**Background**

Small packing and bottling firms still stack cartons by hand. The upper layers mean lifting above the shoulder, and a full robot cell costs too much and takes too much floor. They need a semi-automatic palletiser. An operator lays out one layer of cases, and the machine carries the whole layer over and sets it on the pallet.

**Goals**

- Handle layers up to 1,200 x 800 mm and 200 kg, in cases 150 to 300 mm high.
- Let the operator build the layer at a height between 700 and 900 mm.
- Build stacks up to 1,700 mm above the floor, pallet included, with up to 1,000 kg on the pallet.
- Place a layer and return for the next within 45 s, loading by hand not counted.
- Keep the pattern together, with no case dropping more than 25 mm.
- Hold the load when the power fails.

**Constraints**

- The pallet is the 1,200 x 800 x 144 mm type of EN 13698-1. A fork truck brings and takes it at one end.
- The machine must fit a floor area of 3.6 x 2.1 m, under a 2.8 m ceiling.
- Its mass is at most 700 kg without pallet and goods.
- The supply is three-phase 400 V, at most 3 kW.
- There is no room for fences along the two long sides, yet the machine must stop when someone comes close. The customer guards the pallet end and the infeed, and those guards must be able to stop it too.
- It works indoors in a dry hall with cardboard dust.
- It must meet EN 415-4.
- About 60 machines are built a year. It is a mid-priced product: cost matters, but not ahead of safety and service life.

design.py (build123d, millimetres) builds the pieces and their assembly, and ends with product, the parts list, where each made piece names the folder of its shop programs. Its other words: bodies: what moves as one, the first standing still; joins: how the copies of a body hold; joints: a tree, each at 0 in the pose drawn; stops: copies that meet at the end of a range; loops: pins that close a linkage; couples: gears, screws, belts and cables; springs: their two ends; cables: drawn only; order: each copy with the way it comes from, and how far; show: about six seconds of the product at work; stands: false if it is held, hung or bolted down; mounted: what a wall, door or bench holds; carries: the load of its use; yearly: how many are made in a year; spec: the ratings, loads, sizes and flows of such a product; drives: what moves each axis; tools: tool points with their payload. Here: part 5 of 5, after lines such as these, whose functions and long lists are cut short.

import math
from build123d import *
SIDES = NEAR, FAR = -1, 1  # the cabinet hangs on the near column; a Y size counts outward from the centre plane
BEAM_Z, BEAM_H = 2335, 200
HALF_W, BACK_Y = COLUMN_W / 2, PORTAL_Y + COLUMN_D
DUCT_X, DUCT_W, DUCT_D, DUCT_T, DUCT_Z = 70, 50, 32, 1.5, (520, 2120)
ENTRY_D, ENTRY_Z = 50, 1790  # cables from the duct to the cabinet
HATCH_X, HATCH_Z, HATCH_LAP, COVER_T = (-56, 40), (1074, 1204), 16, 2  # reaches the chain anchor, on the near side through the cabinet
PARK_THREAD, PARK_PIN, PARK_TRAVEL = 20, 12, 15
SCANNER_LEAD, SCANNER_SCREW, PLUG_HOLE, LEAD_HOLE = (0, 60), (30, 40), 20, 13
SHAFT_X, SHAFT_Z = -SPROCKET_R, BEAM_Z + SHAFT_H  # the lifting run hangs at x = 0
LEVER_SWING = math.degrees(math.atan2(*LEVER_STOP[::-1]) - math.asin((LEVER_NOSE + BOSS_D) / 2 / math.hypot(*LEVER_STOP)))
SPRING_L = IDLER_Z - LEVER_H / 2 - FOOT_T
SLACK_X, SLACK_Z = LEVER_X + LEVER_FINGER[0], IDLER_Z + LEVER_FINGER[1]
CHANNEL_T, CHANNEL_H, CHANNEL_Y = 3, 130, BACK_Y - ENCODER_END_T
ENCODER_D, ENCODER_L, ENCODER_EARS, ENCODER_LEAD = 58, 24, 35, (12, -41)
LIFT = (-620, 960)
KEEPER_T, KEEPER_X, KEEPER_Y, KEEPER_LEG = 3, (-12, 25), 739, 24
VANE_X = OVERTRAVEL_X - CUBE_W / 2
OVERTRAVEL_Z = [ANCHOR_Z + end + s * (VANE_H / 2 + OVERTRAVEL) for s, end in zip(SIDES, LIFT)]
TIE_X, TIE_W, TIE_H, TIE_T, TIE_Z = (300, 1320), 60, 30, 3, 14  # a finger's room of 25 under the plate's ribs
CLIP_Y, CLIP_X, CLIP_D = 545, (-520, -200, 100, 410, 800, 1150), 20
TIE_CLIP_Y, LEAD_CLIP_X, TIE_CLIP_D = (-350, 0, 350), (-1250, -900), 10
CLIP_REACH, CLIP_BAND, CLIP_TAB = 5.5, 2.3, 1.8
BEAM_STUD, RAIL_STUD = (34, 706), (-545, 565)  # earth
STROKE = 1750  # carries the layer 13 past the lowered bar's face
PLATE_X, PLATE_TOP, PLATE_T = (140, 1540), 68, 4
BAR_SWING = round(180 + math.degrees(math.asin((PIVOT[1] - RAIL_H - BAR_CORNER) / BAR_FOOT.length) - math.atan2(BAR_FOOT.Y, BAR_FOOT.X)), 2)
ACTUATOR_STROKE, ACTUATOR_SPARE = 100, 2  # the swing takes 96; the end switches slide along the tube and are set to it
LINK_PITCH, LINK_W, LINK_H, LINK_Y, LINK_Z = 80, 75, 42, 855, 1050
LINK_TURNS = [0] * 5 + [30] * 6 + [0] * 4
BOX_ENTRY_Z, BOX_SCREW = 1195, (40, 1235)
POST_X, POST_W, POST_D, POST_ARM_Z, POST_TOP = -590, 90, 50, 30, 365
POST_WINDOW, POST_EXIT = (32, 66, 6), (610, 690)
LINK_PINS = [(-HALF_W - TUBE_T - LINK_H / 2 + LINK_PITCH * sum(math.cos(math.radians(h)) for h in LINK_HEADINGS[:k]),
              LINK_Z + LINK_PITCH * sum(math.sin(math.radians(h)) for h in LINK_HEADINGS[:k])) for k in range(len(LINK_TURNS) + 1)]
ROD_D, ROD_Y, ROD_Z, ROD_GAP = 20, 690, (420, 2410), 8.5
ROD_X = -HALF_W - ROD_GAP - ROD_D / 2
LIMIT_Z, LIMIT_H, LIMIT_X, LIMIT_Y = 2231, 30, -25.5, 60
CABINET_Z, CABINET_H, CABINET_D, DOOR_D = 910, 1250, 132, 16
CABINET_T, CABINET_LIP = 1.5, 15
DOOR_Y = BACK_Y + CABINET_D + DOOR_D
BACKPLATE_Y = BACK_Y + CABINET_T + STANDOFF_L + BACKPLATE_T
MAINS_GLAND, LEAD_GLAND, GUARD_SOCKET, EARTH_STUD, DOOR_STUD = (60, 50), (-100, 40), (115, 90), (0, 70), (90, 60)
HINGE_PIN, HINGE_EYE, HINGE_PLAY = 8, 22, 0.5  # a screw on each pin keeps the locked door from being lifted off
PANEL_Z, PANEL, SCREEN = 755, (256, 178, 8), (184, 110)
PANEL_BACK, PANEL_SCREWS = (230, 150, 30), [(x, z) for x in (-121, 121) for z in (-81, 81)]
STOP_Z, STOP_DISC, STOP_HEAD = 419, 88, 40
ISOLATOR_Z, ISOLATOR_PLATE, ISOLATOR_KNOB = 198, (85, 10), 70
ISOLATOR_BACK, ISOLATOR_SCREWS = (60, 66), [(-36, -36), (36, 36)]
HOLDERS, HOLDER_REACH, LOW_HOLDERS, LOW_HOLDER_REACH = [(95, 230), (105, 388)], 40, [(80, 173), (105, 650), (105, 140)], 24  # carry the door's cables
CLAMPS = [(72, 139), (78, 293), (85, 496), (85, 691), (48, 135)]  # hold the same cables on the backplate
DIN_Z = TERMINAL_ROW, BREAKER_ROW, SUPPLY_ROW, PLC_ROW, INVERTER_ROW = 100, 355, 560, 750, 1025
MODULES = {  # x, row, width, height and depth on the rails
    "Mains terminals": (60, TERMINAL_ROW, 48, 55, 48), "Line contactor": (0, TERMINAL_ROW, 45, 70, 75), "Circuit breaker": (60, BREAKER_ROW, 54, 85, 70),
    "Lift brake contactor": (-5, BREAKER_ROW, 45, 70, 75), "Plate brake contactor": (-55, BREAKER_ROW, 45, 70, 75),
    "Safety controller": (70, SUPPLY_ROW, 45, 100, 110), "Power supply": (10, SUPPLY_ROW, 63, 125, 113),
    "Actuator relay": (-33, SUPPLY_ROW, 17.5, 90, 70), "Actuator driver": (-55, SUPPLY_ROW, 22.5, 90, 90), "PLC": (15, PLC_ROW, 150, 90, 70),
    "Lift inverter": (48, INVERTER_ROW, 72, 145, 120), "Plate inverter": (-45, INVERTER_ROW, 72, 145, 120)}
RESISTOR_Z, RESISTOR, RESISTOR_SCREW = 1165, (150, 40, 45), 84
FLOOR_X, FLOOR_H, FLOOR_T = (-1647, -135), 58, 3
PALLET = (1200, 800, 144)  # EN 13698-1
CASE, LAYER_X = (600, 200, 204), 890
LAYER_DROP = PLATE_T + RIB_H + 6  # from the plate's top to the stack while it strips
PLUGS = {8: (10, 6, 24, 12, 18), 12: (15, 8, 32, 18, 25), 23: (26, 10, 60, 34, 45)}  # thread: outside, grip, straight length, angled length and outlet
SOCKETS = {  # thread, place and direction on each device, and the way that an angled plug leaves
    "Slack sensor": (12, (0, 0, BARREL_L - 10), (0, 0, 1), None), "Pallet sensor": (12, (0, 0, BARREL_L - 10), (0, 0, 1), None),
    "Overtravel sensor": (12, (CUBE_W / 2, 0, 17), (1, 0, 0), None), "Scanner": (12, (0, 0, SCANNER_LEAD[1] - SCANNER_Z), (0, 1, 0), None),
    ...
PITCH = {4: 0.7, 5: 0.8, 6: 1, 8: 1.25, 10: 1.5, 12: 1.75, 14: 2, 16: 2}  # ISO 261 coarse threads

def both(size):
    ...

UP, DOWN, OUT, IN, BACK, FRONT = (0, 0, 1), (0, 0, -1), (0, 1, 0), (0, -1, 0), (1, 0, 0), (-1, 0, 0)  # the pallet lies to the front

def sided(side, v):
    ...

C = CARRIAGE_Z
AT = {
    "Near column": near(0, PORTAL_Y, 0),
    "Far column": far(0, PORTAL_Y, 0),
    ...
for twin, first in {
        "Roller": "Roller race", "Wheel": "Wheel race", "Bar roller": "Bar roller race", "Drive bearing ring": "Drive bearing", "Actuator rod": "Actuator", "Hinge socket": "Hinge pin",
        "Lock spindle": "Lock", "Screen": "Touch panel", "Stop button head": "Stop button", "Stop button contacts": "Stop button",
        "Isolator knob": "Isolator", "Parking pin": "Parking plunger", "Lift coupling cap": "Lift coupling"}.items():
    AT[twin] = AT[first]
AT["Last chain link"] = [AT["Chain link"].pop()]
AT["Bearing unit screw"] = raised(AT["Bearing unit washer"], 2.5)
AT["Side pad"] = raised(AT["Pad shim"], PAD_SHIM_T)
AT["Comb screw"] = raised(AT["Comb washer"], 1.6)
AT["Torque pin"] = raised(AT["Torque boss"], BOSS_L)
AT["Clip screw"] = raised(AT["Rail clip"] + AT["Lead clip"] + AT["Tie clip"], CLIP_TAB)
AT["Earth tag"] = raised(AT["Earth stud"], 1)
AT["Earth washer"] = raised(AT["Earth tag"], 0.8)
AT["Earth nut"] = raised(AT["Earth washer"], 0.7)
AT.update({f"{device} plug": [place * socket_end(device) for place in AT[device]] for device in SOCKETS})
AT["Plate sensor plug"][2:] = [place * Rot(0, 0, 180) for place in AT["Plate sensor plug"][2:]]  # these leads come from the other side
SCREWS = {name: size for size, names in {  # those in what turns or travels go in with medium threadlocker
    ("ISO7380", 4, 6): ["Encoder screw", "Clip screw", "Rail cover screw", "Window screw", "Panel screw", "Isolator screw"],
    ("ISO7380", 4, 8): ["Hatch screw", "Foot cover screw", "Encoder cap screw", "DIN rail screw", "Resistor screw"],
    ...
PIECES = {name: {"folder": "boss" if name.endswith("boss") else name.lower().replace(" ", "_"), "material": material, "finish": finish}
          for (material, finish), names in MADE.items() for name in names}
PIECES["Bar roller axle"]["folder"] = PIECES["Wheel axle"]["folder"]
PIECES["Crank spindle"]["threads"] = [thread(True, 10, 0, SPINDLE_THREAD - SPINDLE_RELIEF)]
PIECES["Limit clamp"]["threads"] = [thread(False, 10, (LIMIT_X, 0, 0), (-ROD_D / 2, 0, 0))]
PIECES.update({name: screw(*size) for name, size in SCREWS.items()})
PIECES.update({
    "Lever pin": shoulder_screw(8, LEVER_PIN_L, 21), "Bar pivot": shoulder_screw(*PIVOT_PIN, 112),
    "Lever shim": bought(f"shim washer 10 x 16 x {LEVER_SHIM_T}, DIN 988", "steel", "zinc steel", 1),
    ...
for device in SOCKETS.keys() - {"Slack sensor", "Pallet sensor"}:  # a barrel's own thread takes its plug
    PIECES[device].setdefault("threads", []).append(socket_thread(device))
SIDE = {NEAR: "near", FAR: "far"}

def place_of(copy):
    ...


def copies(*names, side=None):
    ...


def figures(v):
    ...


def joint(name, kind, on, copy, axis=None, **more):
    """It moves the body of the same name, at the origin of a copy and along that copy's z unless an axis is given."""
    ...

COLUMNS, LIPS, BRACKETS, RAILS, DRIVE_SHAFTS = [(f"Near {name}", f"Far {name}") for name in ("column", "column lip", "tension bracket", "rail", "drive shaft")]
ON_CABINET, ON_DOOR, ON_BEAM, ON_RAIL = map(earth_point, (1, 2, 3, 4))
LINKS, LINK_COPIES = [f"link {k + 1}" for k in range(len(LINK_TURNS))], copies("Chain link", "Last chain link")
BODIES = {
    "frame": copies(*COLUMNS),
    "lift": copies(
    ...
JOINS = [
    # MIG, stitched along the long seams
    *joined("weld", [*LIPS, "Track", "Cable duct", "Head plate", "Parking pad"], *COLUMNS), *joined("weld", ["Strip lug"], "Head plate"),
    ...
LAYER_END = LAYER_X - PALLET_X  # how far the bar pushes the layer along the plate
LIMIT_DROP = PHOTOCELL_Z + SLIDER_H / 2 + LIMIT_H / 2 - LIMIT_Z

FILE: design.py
JOINTS = [
    joint("lift", "slide", "frame", "Trolley plate-1", UP, range=list(LIFT)),
    joint("plate", "slide", "lift", "Stripper plate-1", FRONT, range=[0, STROKE]),
    joint("bar", "hinge", "lift", "Bar crank arm-1", IN, range=[0, BAR_SWING]),
    joint("bar roller", "hinge", "bar", "Bar roller-1"),
    joint("actuator", "hinge", "lift", "Actuator-1", OUT, range=[-10, 10]),
    joint("actuator rod", "slide", "actuator", "Actuator rod-1", range=[-ACTUATOR_SPARE, ACTUATOR_STROKE - ACTUATOR_SPARE]),
    joint("lift shaft", "hinge", "frame", "Lift shaft-1", OUT),
    joint("drive shaft", "hinge", "lift", "Far drive shaft-1", OUT),
    *[joint(f"{SIDE[s]} tensioner", "hinge", "frame", f"Tension lever-{k}", OUT, range=list(both(round(LEVER_SWING, 2))), holds_by="load") for k, s in enumerate(SIDES, 1)],
    *[joint(f"{SIDE[s]} idler", "hinge", f"{SIDE[s]} tensioner", f"Idler sprocket-{k}", OUT) for k, s in enumerate(SIDES, 1)],
    *[joint(f"{SIDE[s]} return pulley", "hinge", "lift", f"Return pulley-{k}", OUT) for k, s in enumerate(SIDES, 1)],
    *[joint(f"{SIDE[s]} parking pin", "slide", "frame", f"Parking pin-{k}", FRONT, range=[0, PARK_TRAVEL]) for k, s in enumerate(SIDES, 1)],
    *[joint(copy.lower().replace("-", " "), "hinge", on, copy, OUT) for name, on in (("Roller", "lift"), ("Wheel", "plate")) for copy in copies(name)],
    *[joint(link, "hinge", on, copy, OUT, limp=True, range=[-turn - 8, 60 - turn])
      for link, on, copy, turn in zip(LINKS, ["frame"] + LINKS, LINK_COPIES, LINK_TURNS)],
    joint("limit", "slide", "frame", "Limit clamp-1", range=[LIMIT_DROP, ROD_Z[1] + LIMIT_H - LIMIT_Z], comes_out=True, after={"crank": 360},
          holds_by=["Crank spindle-1", "Rod-2"]),
    joint("crank", "screw", "limit", "Crank spindle-1", range=[0, 11 * 360], pitch=PITCH[10], comes_out=True),
    joint("door", "hinge", "frame", "Hinge pin-1", range=[0, 90], after={f"lock {k}": 90 for k in (1, 2, 3)}, holds_by="hand"),
    *[joint(f"lock {k}", "hinge", "door", f"Lock-{k}", OUT, range=[0, 90]) for k in (1, 2, 3)],
    joint("stop button", "slide", "door", "Stop button-1", OUT, range=[0, 5]),
    joint("isolator", "hinge", "door", "Isolator-1", range=[0, 90]),
    joint("pallet", "slide", "frame", "Pallet-1", BACK, range=[-1400, 0], comes_out=True, lifts_off=True),  # a truck sets it down between the guides
    joint("layer", "slide", "plate", "Case-1", FRONT, range=[0, LAYER_END], loose=True)]  # the cases move singly, and drop off the edge one row after another

COUPLES = [
    {"follows": "lift shaft", "drive": "lift", "between": ["Chain comb-1", "Drive sprocket-1"], "belt": "Lift chain-1"},
    {"follows": "near idler", "drive": "lift shaft", "between": ["Idler sprocket-1", "Drive sprocket-1"], "belt": "Lift chain-1"},
    {"follows": "far idler", "drive": "lift shaft", "between": ["Idler sprocket-2", "Drive sprocket-2"], "belt": "Lift chain-2"},
    {"follows": "far idler", "drive": "lift", "between": ["Chain comb-2", "Idler sprocket-2"], "belt": "Lift chain-2"},
    {"follows": "drive shaft", "drive": "plate", "between": ["Belt clamp-1", "Drive pulley-1"], "belt": "Plate belt-1"},
    *[{"follows": f"{SIDE[s]} return pulley", "drive": "drive shaft", "between": [f"Return pulley-{k}", f"Drive pulley-{k}"], "belt": f"Plate belt-{k}"}
      for k, s in enumerate(SIDES, 1)]]


# ---------------------------------------------------------------- order of assembly

def fit(what, travel=40, way=None, side=None):
    """Steps for the copies of a piece, or for those listed; each comes along its own z unless a way is given."""
    steps = {}
    for copy in copies(what, side=side) if isinstance(what, str) else what:
        heading = sided(1 if place_of(copy).position.Y >= 0 else -1, way) if way else place_of(copy).z_axis.direction
        steps.setdefault(tuple(figures(heading)), []).append(copy)
    return [{"put": listed, "from": list(heading), "travel": travel} for heading, listed in steps.items()]


def fit_all(*names, side=None):
    return [step for name in names for step in fit(name, SCREWS[name][2] + 5 if name in SCREWS else 30, side=side)]


def fit_each(listed, travel=40):
    return [step for copy in listed for step in fit([copy], travel)]


def fit_unit(first, second, travel=40, way=None, side=None):
    """The fixed and the moving part of a bought unit go in together."""
    return [{**fit([a], travel, way)[0], "put": [a, b]} for a, b in zip(copies(first, side=side), copies(second, side=side))]


def group(name, first, *steps):
    return {"group": name, "steps": [{"put": [first]}, *steps]}


def fit_group(name, way, travel):
    return {"put": ["@" + name], "from": list(way), "travel": travel}


def column_steps(s):
    k, side = SIDES.index(s) + 1, SIDE[s]
    return [
        group(f"{side} tensioner", f"{BRACKETS[k - 1]}-1", *fit("Lever stop", 20, side=s), *fit("Slack sensor", 20, side=s), *fit("Slack sensor nut", 50, side=s),
              *fit("Tension lever", 30, OUT, s), *fit("Lever shim", 20, OUT, s), *fit_all("Lever pin", "Lever pin nut", "Idler washer", side=s),
              *fit_unit("Idler race", "Idler sprocket", side=s), *fit_all("Idler screw", "Idler nut", side=s)),
        group(f"{side} foot", f"Foot base-{k}", *fit("Buffer post", side=s), *fit("Spring boss", side=s), *fit("Inner foot plate", side=s),
              *fit("Outer foot plate", side=s), *fit_all("Bottom buffer", "Tension spring", side=s), fit_group(f"{side} tensioner", UP, 420),
              *fit_all("Tension bracket screw", side=s), *fit("Slack sensor plug", 12, side=s)),
        group(f"{side} comb", f"Chain comb-{k}", *fit_all("Comb nut", side=s)),
        group(f"{side} trolley", f"Trolley plate-{k}", *fit("Anchor arm", 30, OUT, s), *fit("Trolley web", 30, IN, s), *fit("Cheek", 30, IN, s), *fit("Bar seat", 20, IN, s),
              *fit_all("Pivot pad", "Roller pin", "Roller pin bolt", side=s), *fit_unit("Roller race", "Roller", 50, side=s),
              *fit_all("Roller circlip", "Pad shim", "Side pad", "Side pad screw", side=s), fit_group(f"{side} comb", sided(s, OUT), 30),
              *fit_all("Comb washer", "Comb screw", "Level screw", side=s), *fit("Flag", 20, IN, s), *fit_all("Flag screw", side=s)),
        group(f"{side} column", f"{COLUMNS[k - 1]}-1", *fit("Column nut", side=s), *fit("Track", 2200, UP, s), *fit("Cable duct", 1900, UP, s), *fit(LIPS[k - 1], 50, IN),
              *fit("Nut strip", 400, DOWN, s), *fit("Head plate", 30, UP, s), *fit("Strip lug", 30, IN, s), *fit_all("Parking pad", "Top buffer", side=s),
              *fit_unit("Parking plunger", "Parking pin", side=s), *fit("Overtravel sensor", 190, side=s), *fit_all("Overtravel screw", "Overtravel sensor plug", "Column gland", side=s),
              fit_group(f"{side} trolley", DOWN, 1350), *fit("Slot strip", 2350, DOWN, s), fit_group(f"{side} foot", DOWN, 470),
              *[{"put": [shim], "from": list(way), "travel": 250} for shim, way in zip(copies("Foot shim", side=s), (FRONT, BACK))],
              *fit_all("Outer foot bolt", "Inner foot bolt", "Strip screw", side=s))]


def rail_steps(s):
    k, side = SIDES.index(s) + 1, SIDE[s]
    return [
        group(f"{side} return", f"Return fork-{k}", *fit_unit("Return race", "Return pulley", 80, BACK, s), *fit("Return pin", 50, IN, s), *fit_all("Return bumper", side=s)),
        group(f"{side} rail", f"{RAILS[k - 1]}-1", *fit("Nut bar", 60, IN, s), *fit("Cap lug", 30, FRONT, s), *fit("Torque boss", side=s), *fit("Actuator lug", side=s),
              *[step for name in ("Lower strip", "Upper strip", "Tie pad", "Sensor pad") for step in fit(name, 30, IN, s)], *fit_each(ON_RAIL if s == NEAR else []),
              fit_group(f"{side} return", FRONT, 120), *fit("Return cap", 20, FRONT, s),
              *fit_all("Return cap screw", "Draw screw", "Jack screw", "Plate sensor", "Plate sensor screw", "Plate sensor plug", side=s)),
        fit_group(f"{side} rail", sided(s, IN), 100), *fit_all("Cheek bolt", side=s)]


ORDER = [  # each weldment is finished and coated before anything is screwed to it; here a welded piece comes in with its group
    *column_steps(NEAR), *column_steps(FAR), {"put": ["@near column"]}, fit_group("far column", OUT, 100), *fit("Floor anchor", 500),
    group("beam", "Beam channel-1", *fit("Bearing plate", 150), *fit("Encoder end", 20, OUT), *fit("Hood nut"), *fit_each(ON_BEAM, 140)), fit_group("beam", UP, 50), *fit_all("Head bolt"),
    *[group(f"{SIDE[s]} lift shaft", f"Lift shaft-{k}", *fit_all("Gear key", "Lift coupling key", side=s)) for k, s in enumerate(SIDES, 1)],
    group("lift drive", "Lift coupling-1", fit_group("near lift shaft", IN, 60), fit_group("far lift shaft", OUT, 60), *fit("Lift coupling cap", 40, FRONT), *fit_all("Lift coupling screw"),
          *fit_unit("Lift gearmotor", "Lift gear output", 720, OUT), *fit_all("Gear set screw"),
          *fit_unit("Bearing unit", "Bearing unit ring", 110), *fit_all("Bearing set screw", "Sprocket key"), *fit("Drive sprocket", 50), *fit_all("Sprocket set screw")),
    fit_group("lift drive", UP, 200), *fit_all("Bearing unit washer", "Bearing unit screw"), *fit_all("Torque bush", "Torque screw"), *fit("Lift gearmotor plug", 15),
    *[{"put": [chain], "in_place": "threaded"} for chain in copies("Lift chain")],  # round the idlers through the feet's windows
    *[{"put": [keeper], "path": [[0, s * KEEPER_LEG, 0], [(sum(HATCH_X) - VANE_X - KEEPER_X[1]) / 2, 0, 0], [0, s * 60, 0]]}  # through the hatch, and aside behind the chain
      for s, keeper in zip(SIDES, copies("Chain keeper"))], *fit_all("Chain keeper screw"),
    group("foot cover", "Near foot cover-1", *fit("Pallet sensor"), *fit("Pallet sensor nut", 45), *fit_all("Pallet sensor plug")),
    fit_group("foot cover", sided(NEAR, IN), 80), *fit("Far foot cover", 20, IN), *fit_all("Foot cover screw"),
    group("hood", "Hood-1", *fit("Hood end", 20, OUT)), fit_group("hood", UP, 210), *fit_all("Hood screw", "Encoder grommet"),
    *fit_unit("Encoder", "Encoder hub"), *fit("Encoder stub", 80), *fit_all("Encoder screw", "Encoder set screw", "Encoder plug"), *fit("Encoder cap", 60, OUT), *fit_all("Encoder cap screw"),

    *rail_steps(NEAR), *rail_steps(FAR),
    *[step for k in (1, 2) for step in (group(f"tie {k}", f"Tie-{k}", *fit([f"Tie plate-{2 * k - 1}", f"Tie plate-{2 * k}"], 20, OUT)), fit_group(f"tie {k}", DOWN, 60))],
    *fit_all("Tie bolt"), *fit("Window cover", 20, BACK), *fit_all("Window screw"),  # the rollers and pads are set first, with the rails on
    group("plate", "Stripper plate-1", *fit("Plate rib", 70, DOWN), *fit_all("Wheel axle", "Wheel bolt"), *fit_unit("Wheel race", "Wheel", 20), *fit("Wiper", 70, DOWN),
          *fit_all("Wiper screw")),
    fit_group("plate", BACK, 1450), *fit("Belt clamp", 1100, BACK),
    group("plate drive", "Drive tube-1", *fit("Near drive shaft", 50, IN), *fit("Far drive shaft", 50, OUT), *fit("Shaft guard", 1150, IN),
          *fit("Bearing block", 170, OUT), *fit_unit("Drive bearing", "Drive bearing ring", 170), *fit_all("Pulley key"),
          *fit("Drive pulley", 150), *fit_all("Pulley set screw", "Worm key", "Drive bumper")),
    fit_group("plate drive", BACK, 120), *fit_all("Block screw"),
    *[{"put": [belt], "in_place": "threaded"} for belt in copies("Plate belt")],  # each is laid round its return pulley before the fork goes in, with a draw wire on each end
    *fit("Belt keeper", 50), *fit("Belt clamp screw", 50), *fit("Drive cap", 20, BACK), *fit_all("Drive cap screw", "Rail cover", "Rail cover screw"),
    *fit_unit("Plate gearmotor", "Plate gear output", 110, OUT), *fit("Torque pin"), *fit_all("Worm set screw", "Plate gearmotor plug"),
    group("bar", "Bar-1", *fit("Bar arm", 20, OUT), *fit("Bar crank arm", 20, OUT), *fit("Bar hub", 30, DOWN), *fit_all("Bar bush", "Bar roller axle", "Bar roller bolt"),
          *fit_unit("Bar roller race", "Bar roller", 20)),
    fit_group("bar", UP, 460), *fit("Bar pivot", 70), *fit_unit("Actuator", "Actuator rod", 60, IN), *fit("Actuator pin", 150), *fit("Actuator plug", 15),
    group("post", "Post arm-1", *fit("Post flange", 20, IN), *fit_all("Post", "Post head"), *fit("Post socket", 20, DOWN)),
    fit_group("post", sided(NEAR, OUT), 50), *fit_all("Post bolt", "Rail clip", "Lead clip", "Tie clip", "Clip screw"),

    *fit_all("Rod spacer"), *fit("Rod", 30, FRONT), *fit_all("Rod screw"), *fit("Sensor clamp", 1160, UP),

    *fit_all("Thumb screw", "Photocell", "Reflector", "Photocell screw", "Photocell plug"),
    *fit("Limit clamp", 210), *fit_all("Limit sensor", "Limit sensor screw"), *fit("Limit sensor plug", 6),
    group("crank", "Crank spindle-1", *fit_all("Crank", "Crank handle")), fit_group("crank", FRONT, 30),

    group("cabinet", "Cabinet-1", *fit("Cabinet top"), *fit("Cabinet bottom", 20, DOWN), *fit("Hinge pin", 20, BACK), *fit_each(ON_CABINET),
          *fit_all("Mains gland", "Mains gland nut", "Lead gland", "Lead gland nut", "Guard socket", "Guard socket nut")),
    fit_group("cabinet", sided(NEAR, OUT), 50), *fit("Standoff", 140),
    group("chain box", "Chain box-1", *fit("Chain box nut", 20)), fit_group("chain box", FRONT, 30), *fit_all("Chain box screw", "Box grommet"),
    group("cable chain", "Fixed chain end-1", *[{"put": [copy], "from": figures(place_of(copy).x_axis.direction), "travel": 50} for copy in copies("Chain link")],
          *fit_unit("Last chain link", "Moving chain end", 50, UP)),
    fit_group("cable chain", DOWN, 60), *fit_all("Chain end screw", "Socket screw"),
    *fit_all("Post arm cap", "Post head cap", "Chain box lid"),  # once the cables are drawn in
    group("backplate", "Backplate-1", *fit_all("Backplate grommet", "DIN rail", "DIN rail screw", "Braking resistor", "Resistor screw", "Backplate nut", "Cable clamp", *MODULES)),
    fit_group("backplate", sided(NEAR, OUT), 140), *fit_all("Backplate screw"), *fit("Hatch cover", 150, OUT), *fit_all("Hatch screw"),
    group("door", "Door-1", *fit("Hinge socket", 20, BACK), *fit_each(ON_DOOR),
          *fit_unit("Lock", "Lock spindle"), *fit_all("Lock nut"), *fit("Lock tongue", 20, IN), *fit_all("Lock screw"),
          *fit_unit("Touch panel", "Screen"), *fit_all("Panel screw", "Stop disc"), *fit_unit("Stop button", "Stop button head"), *fit_all("Stop button nut"),
          *fit("Stop button contacts", 20, IN), *fit_unit("Isolator", "Isolator knob", 80), *fit_all("Isolator screw", "Cable holder", "Low cable holder")),
    {"put": ["@door"], "path": [[0, 0, HINGE_EYE + 3 * HINGE_PLAY], [11.5, 0, 0], [0, -80, 0]]}, *fit_all("Hinge screw"),
    *[step for k, s in enumerate(SIDES, 1) for step in (
        group(f"{SIDE[s]} scanner", f"Scanner guard-{k}", *fit_unit("Scanner", "Scanner head", 130, OUT, s), *fit_all("Scanner screw", "Scanner plug", side=s)),
        fit_group(f"{SIDE[s]} scanner", sided(s, OUT), 50))],
    *fit_all("Guard screw"),

    *[step for k, s in enumerate(SIDES, 1) for step in (
        group(f"{SIDE[s]} floor rail", f"Side rail-{k}", *fit("Rail foot", 60, DOWN, s), *fit("Pallet guide", 20, UP, s)), fit_group(f"{SIDE[s]} floor rail", FRONT, 100))],
    group("middle rail", "Middle rail-1", *fit("Pallet stop", 20, OUT)), fit_group("middle rail", FRONT, 100),
    *fit("Pallet", 1400, FRONT), *fit_each(copies("Stacked case", "Case"), 100)]


# ---------------------------------------------------------------- cables

def run(body, d, *points):
    """Straight runs on one body, with bends of 3.4 diameters at the corners."""
    points = [Vector(point) for point in points]
    ways = [(b - a).normalized() for a, b in zip(points, points[1:])]
    stations = [(points[0], ways[0])]
    for corner, a, b in zip(points[1:], ways, ways[1:]):
        lead = 3.4 * d * math.tan(math.radians(a.get_angle(b)) / 2)
        stations += [(corner - a * lead, a), (corner + b * lead, b)]
    return [[body, figures(point), figures(way)] for point, way in stations + [(points[-1], ways[-1])]]


def cable(d, *runs, finish="black rubber"):
    return {"d": d, "finish": finish, "through": [station for stations in runs for station in stations]}


def wire(d, *points, finish="grey plastic"):
    return cable(d, run("frame", d, *points), finish=finish)


def terminal(name, end):
    """The height of a module's upper (1) or lower (-1) terminals."""
    _, row, _, height, _ = MODULES[name]
    return CABINET_Z + row + end * height / 2


def into_cabinet(x, y, z, depth, end):
    """From the near column's duct through the entry, and up or down to a terminal."""
    return (x, -y, z), (x, -depth, z), (x, -depth, end)


def over_the_beam(x, depth, module):
    """A sensor's lead along the beam and down the near column to a module."""
    return (x, -770, BEAM_FLOOR), *into_cabinet(x, 770, ENTRY_Z + 1, depth, terminal(module, 1))


def outlet(device, k=0):
    """Where the lead leaves a device's plug."""
    d, _, _, angled = SOCKETS[device]
    outside, _, straight, length, reach = PLUGS[d]
    return figures((AT[f"{device} plug"][k] * (Pos(reach, 0, length - outside / 2) if angled else Pos(0, 0, straight))).position)


def cores(device, k):
    """A lead's bundle of cores inside its plug, from the socket's contacts to the outlet."""
    d, _, _, angled = SOCKETS[device]
    outside, _, _, length, _ = PLUGS[d]
    copy = f"{device} plug-{k + 1}"
    body = next((name for name, members in BODIES.items() if copy in members), "frame")
    way = [(place_of(copy) * Pos(0, 0, z)).position for z in ((0, length - outside / 2) if angled else (0,))] + [outlet(device, k)]
    return [cable(d / 2, run(body, d / 2, start, end)) for start, end in zip(way, way[1:])]


def slack_lead(s, x):
    """From the slack-chain sensor round the tensioner to below the duct."""
    return outlet("Slack sensor", SIDES.index(s)), *[(u, s * y, z) for u, y, z in ((SLACK_X, 615, SLACK_Z), (SLACK_X, 615, 30), (132, 615, 30), (132, 756.5, 30), (x, 756.5, 30))]


def scanner_lead(s, x):
    """From a scanner's plug, inside the column, to below the duct."""
    start, z = SCANNER_LEAD
    return outlet("Scanner", SIDES.index(s)), *[(u, s * y, v) for u, y, v in ((start, 736, z), (x, 736, z), (x, 736, z + 50), (x, 766, z + 130))]


def down_from(x, z):
    """From a module's lower terminals to the cabinet's side."""
    return (x, z), (x, z - 25), (SIDE_LANE, z - 90)


def to_carriage(d, lane, start, post_x, *onward):
    """From a module along the cabinet's side, through the cable chain and down the post."""
    y, (x0, _), (x1, _) = lane - LINK_Y, LINK_PINS[0], LINK_PINS[-1]
    fixed = run("frame", d, *[(x, y, z) for x, z in (*start, (SIDE_LANE, BOX_ENTRY_Z), (x0, BOX_ENTRY_Z), (x0, LINK_Z + LINK_PITCH / 2))])
    links = [[link, figures((place * Pos(LINK_PITCH / 2, lane, 0)).position), figures(place.x_axis.direction)] for link, place in zip(LINKS, map(place_of, LINK_COPIES))]
    top = C + POST_TOP + POST_D / 2
    return fixed + links + run("lift", d, (x1, y, LINK_Z + LINK_PITCH / 2), (x1, y, top), (post_x, y, top), (post_x, y, onward[0][2]), *onward)


def under_the_rail(x, z, y, level):
    """Out of the post's arm and into the clips."""
    return (x, -POST_EXIT[1], z), (x, -POST_EXIT[0] - 12, level), (x, -y, level)


def to_plate_sensor(k, lane, post_x, rise, y, level):
    """Along the near rail's underside to a sensor's plug."""
    x, plug_y, plug_z = outlet("Plate sensor", k)
    way = math.copysign(1, x - POST_X)
    return cable(4, to_carriage(4, lane, down_from(-50, PLC_LOW), post_x, *under_the_rail(post_x, C + 20 + rise, y, level),
                                (x - 65 * way, -y, level), (x - 30 * way, plug_y, plug_z), (x, plug_y, plug_z)))


def door_cable(d, clamp, start, bend, loop, *onward, finish="grey plastic"):
    """From a terminal at the height start through a clamp on the backplate to the height bend, and in a slack loop to the door."""
    x = CLAMPS[clamp][0]
    return cable(d, run("frame", d, (x, CLAMP_EYE_Y, start), (x, CLAMP_EYE_Y, bend), *loop), run("door", d, *onward), finish=finish)


BEAM_FLOOR, SIDE_LANE, CLAMP_EYE_Y = BEAM_Z + 10, -102, CABINET_T - BACKPLATE_Y - LOW_HOLDER_REACH
CLIP_Z, LEAD_CLIP_Z = C - CLIP_D / 2 - CLIP_BAND, C - TIE_CLIP_D / 2 - CLIP_BAND
TIE_CLIP_Z = C + TIE_Z - TIE_H / 2 - TIE_CLIP_D / 2 - CLIP_BAND
(MOTOR_X, _, MOTOR_Z), (_, ENCODER_Y, _), (_, _, WORM_Z) = map(outlet, ("Lift gearmotor", "Encoder", "Plate gearmotor"))
(LIMIT_LEAD_X, LIMIT_LEAD_Y, _), (PHOTOCELL_X, PHOTOCELL_Y, _), (ACTUATOR_LEAD_X, ACTUATOR_LEAD_Y, _) = map(outlet, ("Limit sensor", "Photocell", "Actuator"))
PALLET_LEAD = Vector(outlet("Pallet sensor")) + place_of("Pallet sensor-1").z_axis.direction * 28
SAFETY_LOW, SAFETY_HIGH = terminal("Safety controller", -1), terminal("Safety controller", 1)
INVERTER_LOW, INVERTER_HIGH = terminal("Lift inverter", -1), terminal("Lift inverter", 1)
PLC_LOW, PLC_HIGH = terminal("PLC", -1), terminal("PLC", 1)
MAINS_LOW, MAINS_HIGH = terminal("Mains terminals", -1), terminal("Mains terminals", 1)
HOLDER_Y, LOW_HOLDER_Y = HOLDER_REACH - DOOR_Y, LOW_HOLDER_REACH - DOOR_Y
ISOLATOR_LEAD_X, STOP_LEAD_X, BREAKER_LEAD_X, PANEL_LEAD_X, EARTH_LEAD_X = [x for x, _ in HOLDERS + LOW_HOLDERS]

# Rails: 3 x 400 V with earth, 10 A, from the mains terminals through the isolator and the breaker to the power supply, and through the line
#   contactor to both inverters and the brake contactors; 24 V, 10 A, from the power supply to the PLC, safety controller, panel, scanners and
#   sensors, and through the actuator relay to the actuator driver (6 A at most).
# Lift motor (2.6 A, 4.5 A peak) and its brake: lift inverter and lift brake contactor, one 11 mm cable up the near column; absolute encoder, which
#   needs no homing: lift inverter. Its torque is limited to a tenth downward, since the carriage sinks by its weight.
# Plate motor (1.1 A, 2 A peak) and its brake: plate inverter and plate brake contactor, one 9 mm cable through the cable chain.
# Bar actuator (3 A) with its end switches: actuator driver, a 6 mm cable through the cable chain.
# PLC inputs, each on a 4 mm lead: four plate sensors, limit sensor, pallet sensor.
# Safety controller's inputs, two channels each: stop button, both scanners, both overtravel sensors, both slack-chain sensors (covered while all
#   is well, so a cut lead stops the lift too) and the guard socket. The scanners watch the two long sides; the site's light curtain at the pallet
#   end and the gate switch at the infeed plug into the guard socket, and nothing runs while it is open
# Its outputs cut all three drives: torque off at both inverters, both brake contactors and the actuator relay. The line contactor's coil is fed
#   through the braking resistor's thermal cut-out, so a shorted chopper takes the inverters off the mains.
# Earth: a wire each from the mains terminals to studs on the cabinet, the door, the beam and the carriage; the motors through their cables.
CABLES = [
    wire(11, (MAINS_GLAND[0], -BACK_Y - MAINS_GLAND[1], CABINET_Z - 40), (MAINS_GLAND[0], -BACK_Y - MAINS_GLAND[1], MAINS_LOW), finish="black rubber"),
    wire(11, outlet("Lift gearmotor"), *[(x, -y, MOTOR_Z) for x, y in ((MOTOR_X, 650), (79, 690), (79, 762))],
         *into_cabinet(79, 762, ENTRY_Z + 8, 842, INVERTER_LOW), finish="black rubber"),
    wire(6, outlet("Encoder"), *[(x, y, SHAFT_Z + ENCODER_LEAD[1]) for x, y in ((SHAFT_X + ENCODER_LEAD[0], ENCODER_Y), (SHAFT_X + ENCODER_LEAD[0], 770), (64.5, 770))],
         (64.5, 700, BEAM_FLOOR), (64.5, -768, BEAM_FLOOR), *into_cabinet(64.5, 768, ENTRY_Z + 12, 835, INVERTER_LOW)),
    *[wire(4, outlet("Overtravel sensor", k), (x, 767, OVERTRAVEL_Z[k]), (x, 767, BEAM_FLOOR + 8), (x, 640, BEAM_FLOOR + 8), (lane, 540, BEAM_FLOOR + 8),
           (lane, 450, BEAM_FLOOR), *over_the_beam(lane, 897, "Safety controller")) for k, (x, lane) in enumerate([(76, 50), (81, 54.5)])],
    wire(4, *slack_lead(FAR, 59), (59, 756.5, BEAM_FLOOR), *over_the_beam(59, 897, "Safety controller")),
    wire(4, *slack_lead(NEAR, 62), *into_cabinet(62, 756.5, ENTRY_Z - 9, 882, SAFETY_HIGH)),
    wire(4, outlet("Pallet sensor"), PALLET_LEAD, *[(x, y, 36) for x, y in ((PALLET_LEAD.X, PALLET_LEAD.Y), (132, PALLET_LEAD.Y), (132, -766), (84, -766))],
         *into_cabinet(84, 766, ENTRY_Z - 12, 830, PLC_HIGH)),
    wire(7, *scanner_lead(NEAR, 75), *into_cabinet(75, 766, ENTRY_Z - 11, 888, SAFETY_HIGH)),
    wire(7, *scanner_lead(FAR, 88.5), (88.5, 766, BEAM_FLOOR), (88.5, -768, BEAM_FLOOR), *into_cabinet(88.5, 768, ENTRY_Z, 888, SAFETY_HIGH)),
    wire(4, *[(x, -y, BEAM_Z + CHANNEL_T + 3.5) for x, y in ((BEAM_STUD[0], BEAM_STUD[1] + 22), (BEAM_STUD[0], 742), (56, 760))],
         *[(x, -y, z) for x, y, z in ((56, 760, ENTRY_Z - 14), (56, 822, ENTRY_Z - 14), (113, 822, 1740), (113, 822, 950), (78, 822, 950), (78, 822, MAINS_LOW))],
         finish="green plastic"),
    cable(4, run("limit", 4, outlet("Limit sensor"), *[(x, y, LIMIT_Z - 34) for x, y in ((LIMIT_LEAD_X, LIMIT_LEAD_Y), (ROD_X - 24, ROD_Y), (ROD_X - 24, 825), (-110, 825))],
                 (-110, 825, LIMIT_Z - 64)),
          run("frame", 4, (DUCT_X, 825, ENTRY_Z - 60), (DUCT_X, 825, ENTRY_Z), (DUCT_X, 758, ENTRY_Z), (DUCT_X, 758, BEAM_FLOOR), *over_the_beam(DUCT_X, 830, "PLC"))),
    wire(4, outlet("Photocell"), (PHOTOCELL_X, PHOTOCELL_Y, 810),
         *[(x, -y, z) for x, y, z in ((PHOTOCELL_X, 665, 755), (PHOTOCELL_X, 735, 720), (PHOTOCELL_X, 803, 715), (-130, 803, 715), (LEAD_GLAND[0], BACK_Y + LEAD_GLAND[1], 760),
                                      (LEAD_GLAND[0], BACK_Y + LEAD_GLAND[1], PLC_LOW - 80), (-56, 828, PLC_LOW - 25), (-56, 828, PLC_LOW))], finish="black rubber"),

    cable(9, to_carriage(9, -15, down_from(-45, INVERTER_LOW), POST_X - 2, *under_the_rail(POST_X - 2, C + 22, CLIP_Y + 4, CLIP_Z + 1.5), (TIE_X[1], -CLIP_Y - 4, CLIP_Z + 1.5),
                         (TIE_X[1], -480, CLIP_Z - 2), (TIE_X[1], -420, TIE_CLIP_Z), (TIE_X[1], 400, TIE_CLIP_Z), (TIE_X[1], 510, WORM_Z), outlet("Plate gearmotor"))),
    cable(6, to_carriage(6, -6.5, down_from(-55, terminal("Actuator driver", -1)), POST_X - 2, *under_the_rail(POST_X - 2, C + 14, CLIP_Y, CLIP_Z - 6.3),
                         *[(390, -y, z) for y, z in ((CLIP_Y, CLIP_Z - 6.3), (597, CLIP_Z - 6.3), (597, C + 275))], (ACTUATOR_LEAD_X, ACTUATOR_LEAD_Y - 30, C + 275)),
          [["actuator", outlet("Actuator"), figures(-AT["Actuator plug"][0].x_axis.direction)]]),
    *[to_plate_sensor(k, lane, POST_X + 10, rise, CLIP_Y - 4.5, CLIP_Z + rise) for k, lane, rise in zip((0, 1), (0, 5), both(2.2))],
    *[to_plate_sensor(k, lane, POST_X - 11, rise, CLIP_Y - rise, LEAD_CLIP_Z) for k, lane, rise in zip((2, 3), (10, 15), both(2.2))],
    cable(4, to_carriage(4, 19.5, [(40, MAINS_HIGH), (40, MAINS_HIGH + 15), (SIDE_LANE, MAINS_HIGH + 15)], POST_X + 5,
                         *under_the_rail(POST_X + 5, C + 14, RAIL_STUD[1], C - 3.5), (RAIL_STUD[0] - 22, -RAIL_STUD[1], C - 3.5)), finish="green plastic"),

    door_cable(8, 0, MAINS_HIGH, 1057, [], (ISOLATOR_LEAD_X, HOLDER_Y, 1150), *[(x, HOLDER_Y, CABINET_Z + ISOLATOR_Z - 14) for x in (ISOLATOR_LEAD_X, ISOLATOR_BACK[0] / 2)]),
    door_cable(8, 1, terminal("Circuit breaker", -1), 1187, [(102, -842, 1150), (102, -842, 1010), (93, -870, 1010)], (89, -884, 1010),
               (BREAKER_LEAD_X, LOW_HOLDER_Y, 1010), *[(x, LOW_HOLDER_Y, CABINET_Z + ISOLATOR_Z + 14) for x in (BREAKER_LEAD_X, ISOLATOR_BACK[0] / 2)]),
    door_cable(5, 2, SAFETY_LOW, 1398, [], (STOP_LEAD_X, HOLDER_Y, 1290), *[(x, HOLDER_Y, CABINET_Z + STOP_Z) for x in (STOP_LEAD_X, 10)]),
    door_cable(5, 3, PLC_LOW, 1587, [(112, -856, 1555), (112, -856, 1480), (110, -876, 1480)], (107, -892, 1480),
               *[(PANEL_LEAD_X, LOW_HOLDER_Y, z) for z in (1480, CABINET_Z + PANEL_Z - PANEL_BACK[1] / 2)]),
    door_cable(5, 4, MAINS_HIGH, 1100, [(48, -868, 1100), (EARTH_LEAD_X, -868, 1100), (EARTH_LEAD_X, -887, 1100)], (EARTH_LEAD_X, -893, 1100),
               *[(EARTH_LEAD_X, LOW_HOLDER_Y, z) for z in (1100, 1038)], *[(DOOR_STUD[0], 5 - DOOR_Y, CABINET_Z + DOOR_STUD[1] + z) for z in (34, 22)], finish="green plastic"),
    wire(4, (EARTH_STUD[0] - 22, -BACK_Y - EARTH_STUD[1], CABINET_Z + 5), (-45, -BACK_Y - EARTH_STUD[1], CABINET_Z + 5), (-45, -BACK_Y - EARTH_STUD[1], 955),
         (42, -825, 955), (42, -825, MAINS_LOW), finish="green plastic"),
    wire(7, *[(x, -852, z) for x, z in ((75, terminal("Circuit breaker", 1)), (75, 1335), (128, 1335), (128, 940), (10, 940), (10, terminal("Line contactor", -1)))]),
    wire(7, (-10, -862, terminal("Line contactor", 1)), (-10, -862, 1070), (-125, -885, 1070), (-125, -885, 1825), (30, -885, 1825), (30, -885, INVERTER_LOW)),
    wire(4, *[(x, -830, z) for x, z in ((80, SAFETY_HIGH), (80, 1550), (102, 1580), (102, CABINET_Z + RESISTOR_Z), (RESISTOR[0] / 2, CABINET_Z + RESISTOR_Z))]),
    wire(4, *[(x, -818, CABINET_Z + z) for x, z in ((-RESISTOR[0] / 2, RESISTOR_Z), (-130, RESISTOR_Z), (-130, TERMINAL_ROW), (-22.5, TERMINAL_ROW))]),
    wire(5, *[(x, -BACK_Y - GUARD_SOCKET[1], z) for x, z in ((GUARD_SOCKET[0], CABINET_Z + 9), (GUARD_SOCKET[0], 1350), (80, 1390), (80, SAFETY_LOW))]),
    wire(7, (30, -885, INVERTER_HIGH), (30, -885, INVERTER_HIGH + 32), (-30, -885, INVERTER_HIGH + 32), (-30, -885, INVERTER_HIGH)),
    wire(6, (65, -830, INVERTER_HIGH), (65, -830, CABINET_Z + RESISTOR_Z - RESISTOR[1] / 2)),
    wire(6, (45, -845, terminal("Circuit breaker", 1)), (45, -845, 1340), (10, -845, 1380), (10, -845, terminal("Power supply", -1))),
    wire(5, *[(x, -850, z) for x, z in ((10, terminal("Line contactor", 1)), (10, 1065), (60, 1065), (60, 1205), (5, 1205), (5, terminal("Lift brake contactor", -1)))]),
    wire(5, (-15, -830, terminal("Lift brake contactor", -1)), (-15, -830, 1200), (-55, -830, 1200), (-55, -830, terminal("Plate brake contactor", -1))),
    wire(5, (5, -862, terminal("Lift brake contactor", 1)), (5, -862, 1322), (130, -862, 1322), (130, -862, 1900), (84, -862, 1900)),
    wire(5, (-68, -820, terminal("Plate brake contactor", 1)), (-68, -820, 1330), (-120, -820, 1380), (-120, -820, 1900), (-81, -820, 1900)),
    wire(4, (60, -822, SAFETY_LOW), (60, -822, 1395), (-5, -822, 1325), (-5, -822, terminal("Lift brake contactor", 1))),
    wire(4, (-15, -850, terminal("Lift brake contactor", 1)), (-15, -850, 1315), (-50, -850, 1315), (-50, -850, terminal("Plate brake contactor", 1))),
    wire(4, (88, -820, SAFETY_HIGH), (88, -820, 1550), (108, -820, 1580), (108, -820, 1935), (84, -820, 1935)),
    wire(4, (12, -840, 1935), (-9, -840, 1935)),
    wire(4, (70, -840, SAFETY_HIGH), (70, -840, PLC_LOW)),
    wire(4, (10, -840, terminal("Power supply", 1)), (10, -840, PLC_LOW)),
    wire(4, (20, -870, terminal("Power supply", 1)), (20, -870, 1552), (55, -870, 1552), (55, -870, SAFETY_HIGH)),
    wire(5, (5, -860, terminal("Power supply", 1)), (5, -860, 1552), (-33, -860, 1552), (-33, -860, terminal("Actuator relay", 1))),
    wire(5, (-33, -820, terminal("Actuator relay", -1)), (-33, -820, 1403), (-50, -880, 1403), (-50, -880, terminal("Actuator driver", -1))),
    wire(4, (55, -858, SAFETY_LOW), (55, -858, 1390), (-30, -858, 1390), (-30, -858, terminal("Actuator relay", -1))),
    wire(4, (-50, -818, PLC_LOW), (-50, -818, terminal("Actuator driver", 1))),
    *[wire(5, (x, -830, PLC_HIGH), (x, -830, INVERTER_LOW)) for x in (-20, 20)],
    *[bundle for device in SOCKETS for k in range(len(AT[device])) for bundle in cores(device, k)]]


# ---------------------------------------------------------------- the product

def lifted(height):
    shift = height / (2 * LINK_PITCH)
    first = LINK_TURNS.index(30)
    bend = [30 * min(1, max(0, k + shift - first + 1), max(0, first + 6 - k - shift)) for k in range(len(LINKS))]
    return {"lift": height, **{link: round(bend[k] - LINK_TURNS[k], 2) for k, link in enumerate(LINKS) if k not in (first + 1, first + 2, len(LINKS) - 1)}}


LAYER_DOWN = FLOOR_H + PALLET[2] + 2 * CASE[2] - C - PLATE_TOP
LIFT_FORCE, PLATE_FORCE, BAR_TORQUE = 7300, 1250, 22  # 350 N m on the sprockets, 40 N m on the pulleys, and 500 N on 45 mm at the ends of the swing

product = {
    "name": "Layer palletiser",
    "yearly": 60,
    "pieces": PIECES,
    "bodies": BODIES,
    "joins": JOINS,
    "joints": JOINTS,
    "stops": [{"joint": "bar", "at": BAR_SWING, "between": ["Bar crank arm-1", "Near rail-1"]},
              {"joint": "limit", "at": LIMIT_DROP, "between": ["Limit clamp-1", "Sensor clamp-2"]},
              {"joint": "crank", "at": 0, "between": ["Crank spindle-1", "Rod-2"]},
              {"joint": "door", "at": 0, "between": ["Door-1", "Cabinet-1"]},
              {"joint": "door", "at": 90, "between": ["Door-1", "Hinge pin-1"]},
              {"joint": "plate", "at": STROKE, "between": ["Wiper-1", "Return bumper-1"]},
              {"joint": "pallet", "at": 0, "between": ["Pallet-1", "Pallet stop-1"]},
              *[{"joint": f"{SIDE[s]} tensioner", "at": end, "between": [f"Tension lever-{k}", f"Lever stop-{2 * k - below}"]}
                for k, s in enumerate(SIDES, 1) for end, below in zip(both(round(LEVER_SWING, 2)), (1, 0))]],
    "loops": [{"between": ["actuator rod", "bar"], "at": figures(place_of("Actuator pin-2").position), "axis": list(OUT)},
              {"between": [LINKS[-1], "lift"], "at": figures(place_of("Moving chain end-1").position), "axis": list(OUT)}],
    "couples": COUPLES,
    "springs": [{"copy": f"Tension spring-{k}", "from": ["frame", figures(place.position)], "to": [f"{SIDE[s]} tensioner", figures((place * Pos(0, 0, SPRING_L)).position)]}
                for k, (s, place) in enumerate(zip(SIDES, AT["Tension spring"]), 1)],
    "drives": [{"joint": "lift", "by": ["Lift gearmotor-1", "Lift gear output-1"], "rated": LIFT_FORCE, "peak": 1.5 * LIFT_FORCE, "speed": 143, "brake": True},
               {"joint": "plate", "by": ["Plate gearmotor-1", "Plate gear output-1"], "rated": PLATE_FORCE, "peak": 1.5 * PLATE_FORCE, "speed": 228, "brake": True},
               {"joint": "bar", "by": ["Actuator-1", "Actuator rod-1"], "rated": BAR_TORQUE, "peak": BAR_TORQUE, "speed": 44, "brake": True}],
    "tools": [{"on": "Stripper plate-1", "at": [LAYER_X, 0, C + PLATE_TOP], "payload_kg": 200}],
    "carries": [{"on": ["Stripper plate-1"], "newtons": 1960}, {"on": copies("Side rail", "Middle rail"), "newtons": 10000}],
    "cables": CABLES,
    "order": ORDER,
    "show": [*[{"move": lifted(k * LINK_PITCH), "seconds": 0.3, "steady": True} for k in (2, 4)],
             {"move": {"plate": STROKE}, "seconds": 1.3},
             *[{"move": lifted(k * LINK_PITCH), "seconds": 0.3, "steady": True} for k in (2, 0, -2)],
             {"move": {**lifted(LAYER_DOWN + LAYER_DROP), "bar": BAR_SWING}, "seconds": 0.7},
             {"move": {"plate": LAYER_END}, "seconds": 0.1, "steady": True},
             {"move": {"plate": 0, "layer": LAYER_END}, "seconds": 1.3},
             {"move": {**lifted(LAYER_DOWN), "bar": 0}, "seconds": 0.7}],
    "stands": False,
    "mounted": copies("Foot base", "Side rail", "Middle rail", "Floor anchor"),
    "spec": {"grams": 550000,
             "volts": 400, "watts": 2100,
             "work": [{"drive": "plate", "by": "motor", "out": "plate", "travel": STROKE, "newtons": 800, "rated": PLATE_FORCE}]}}
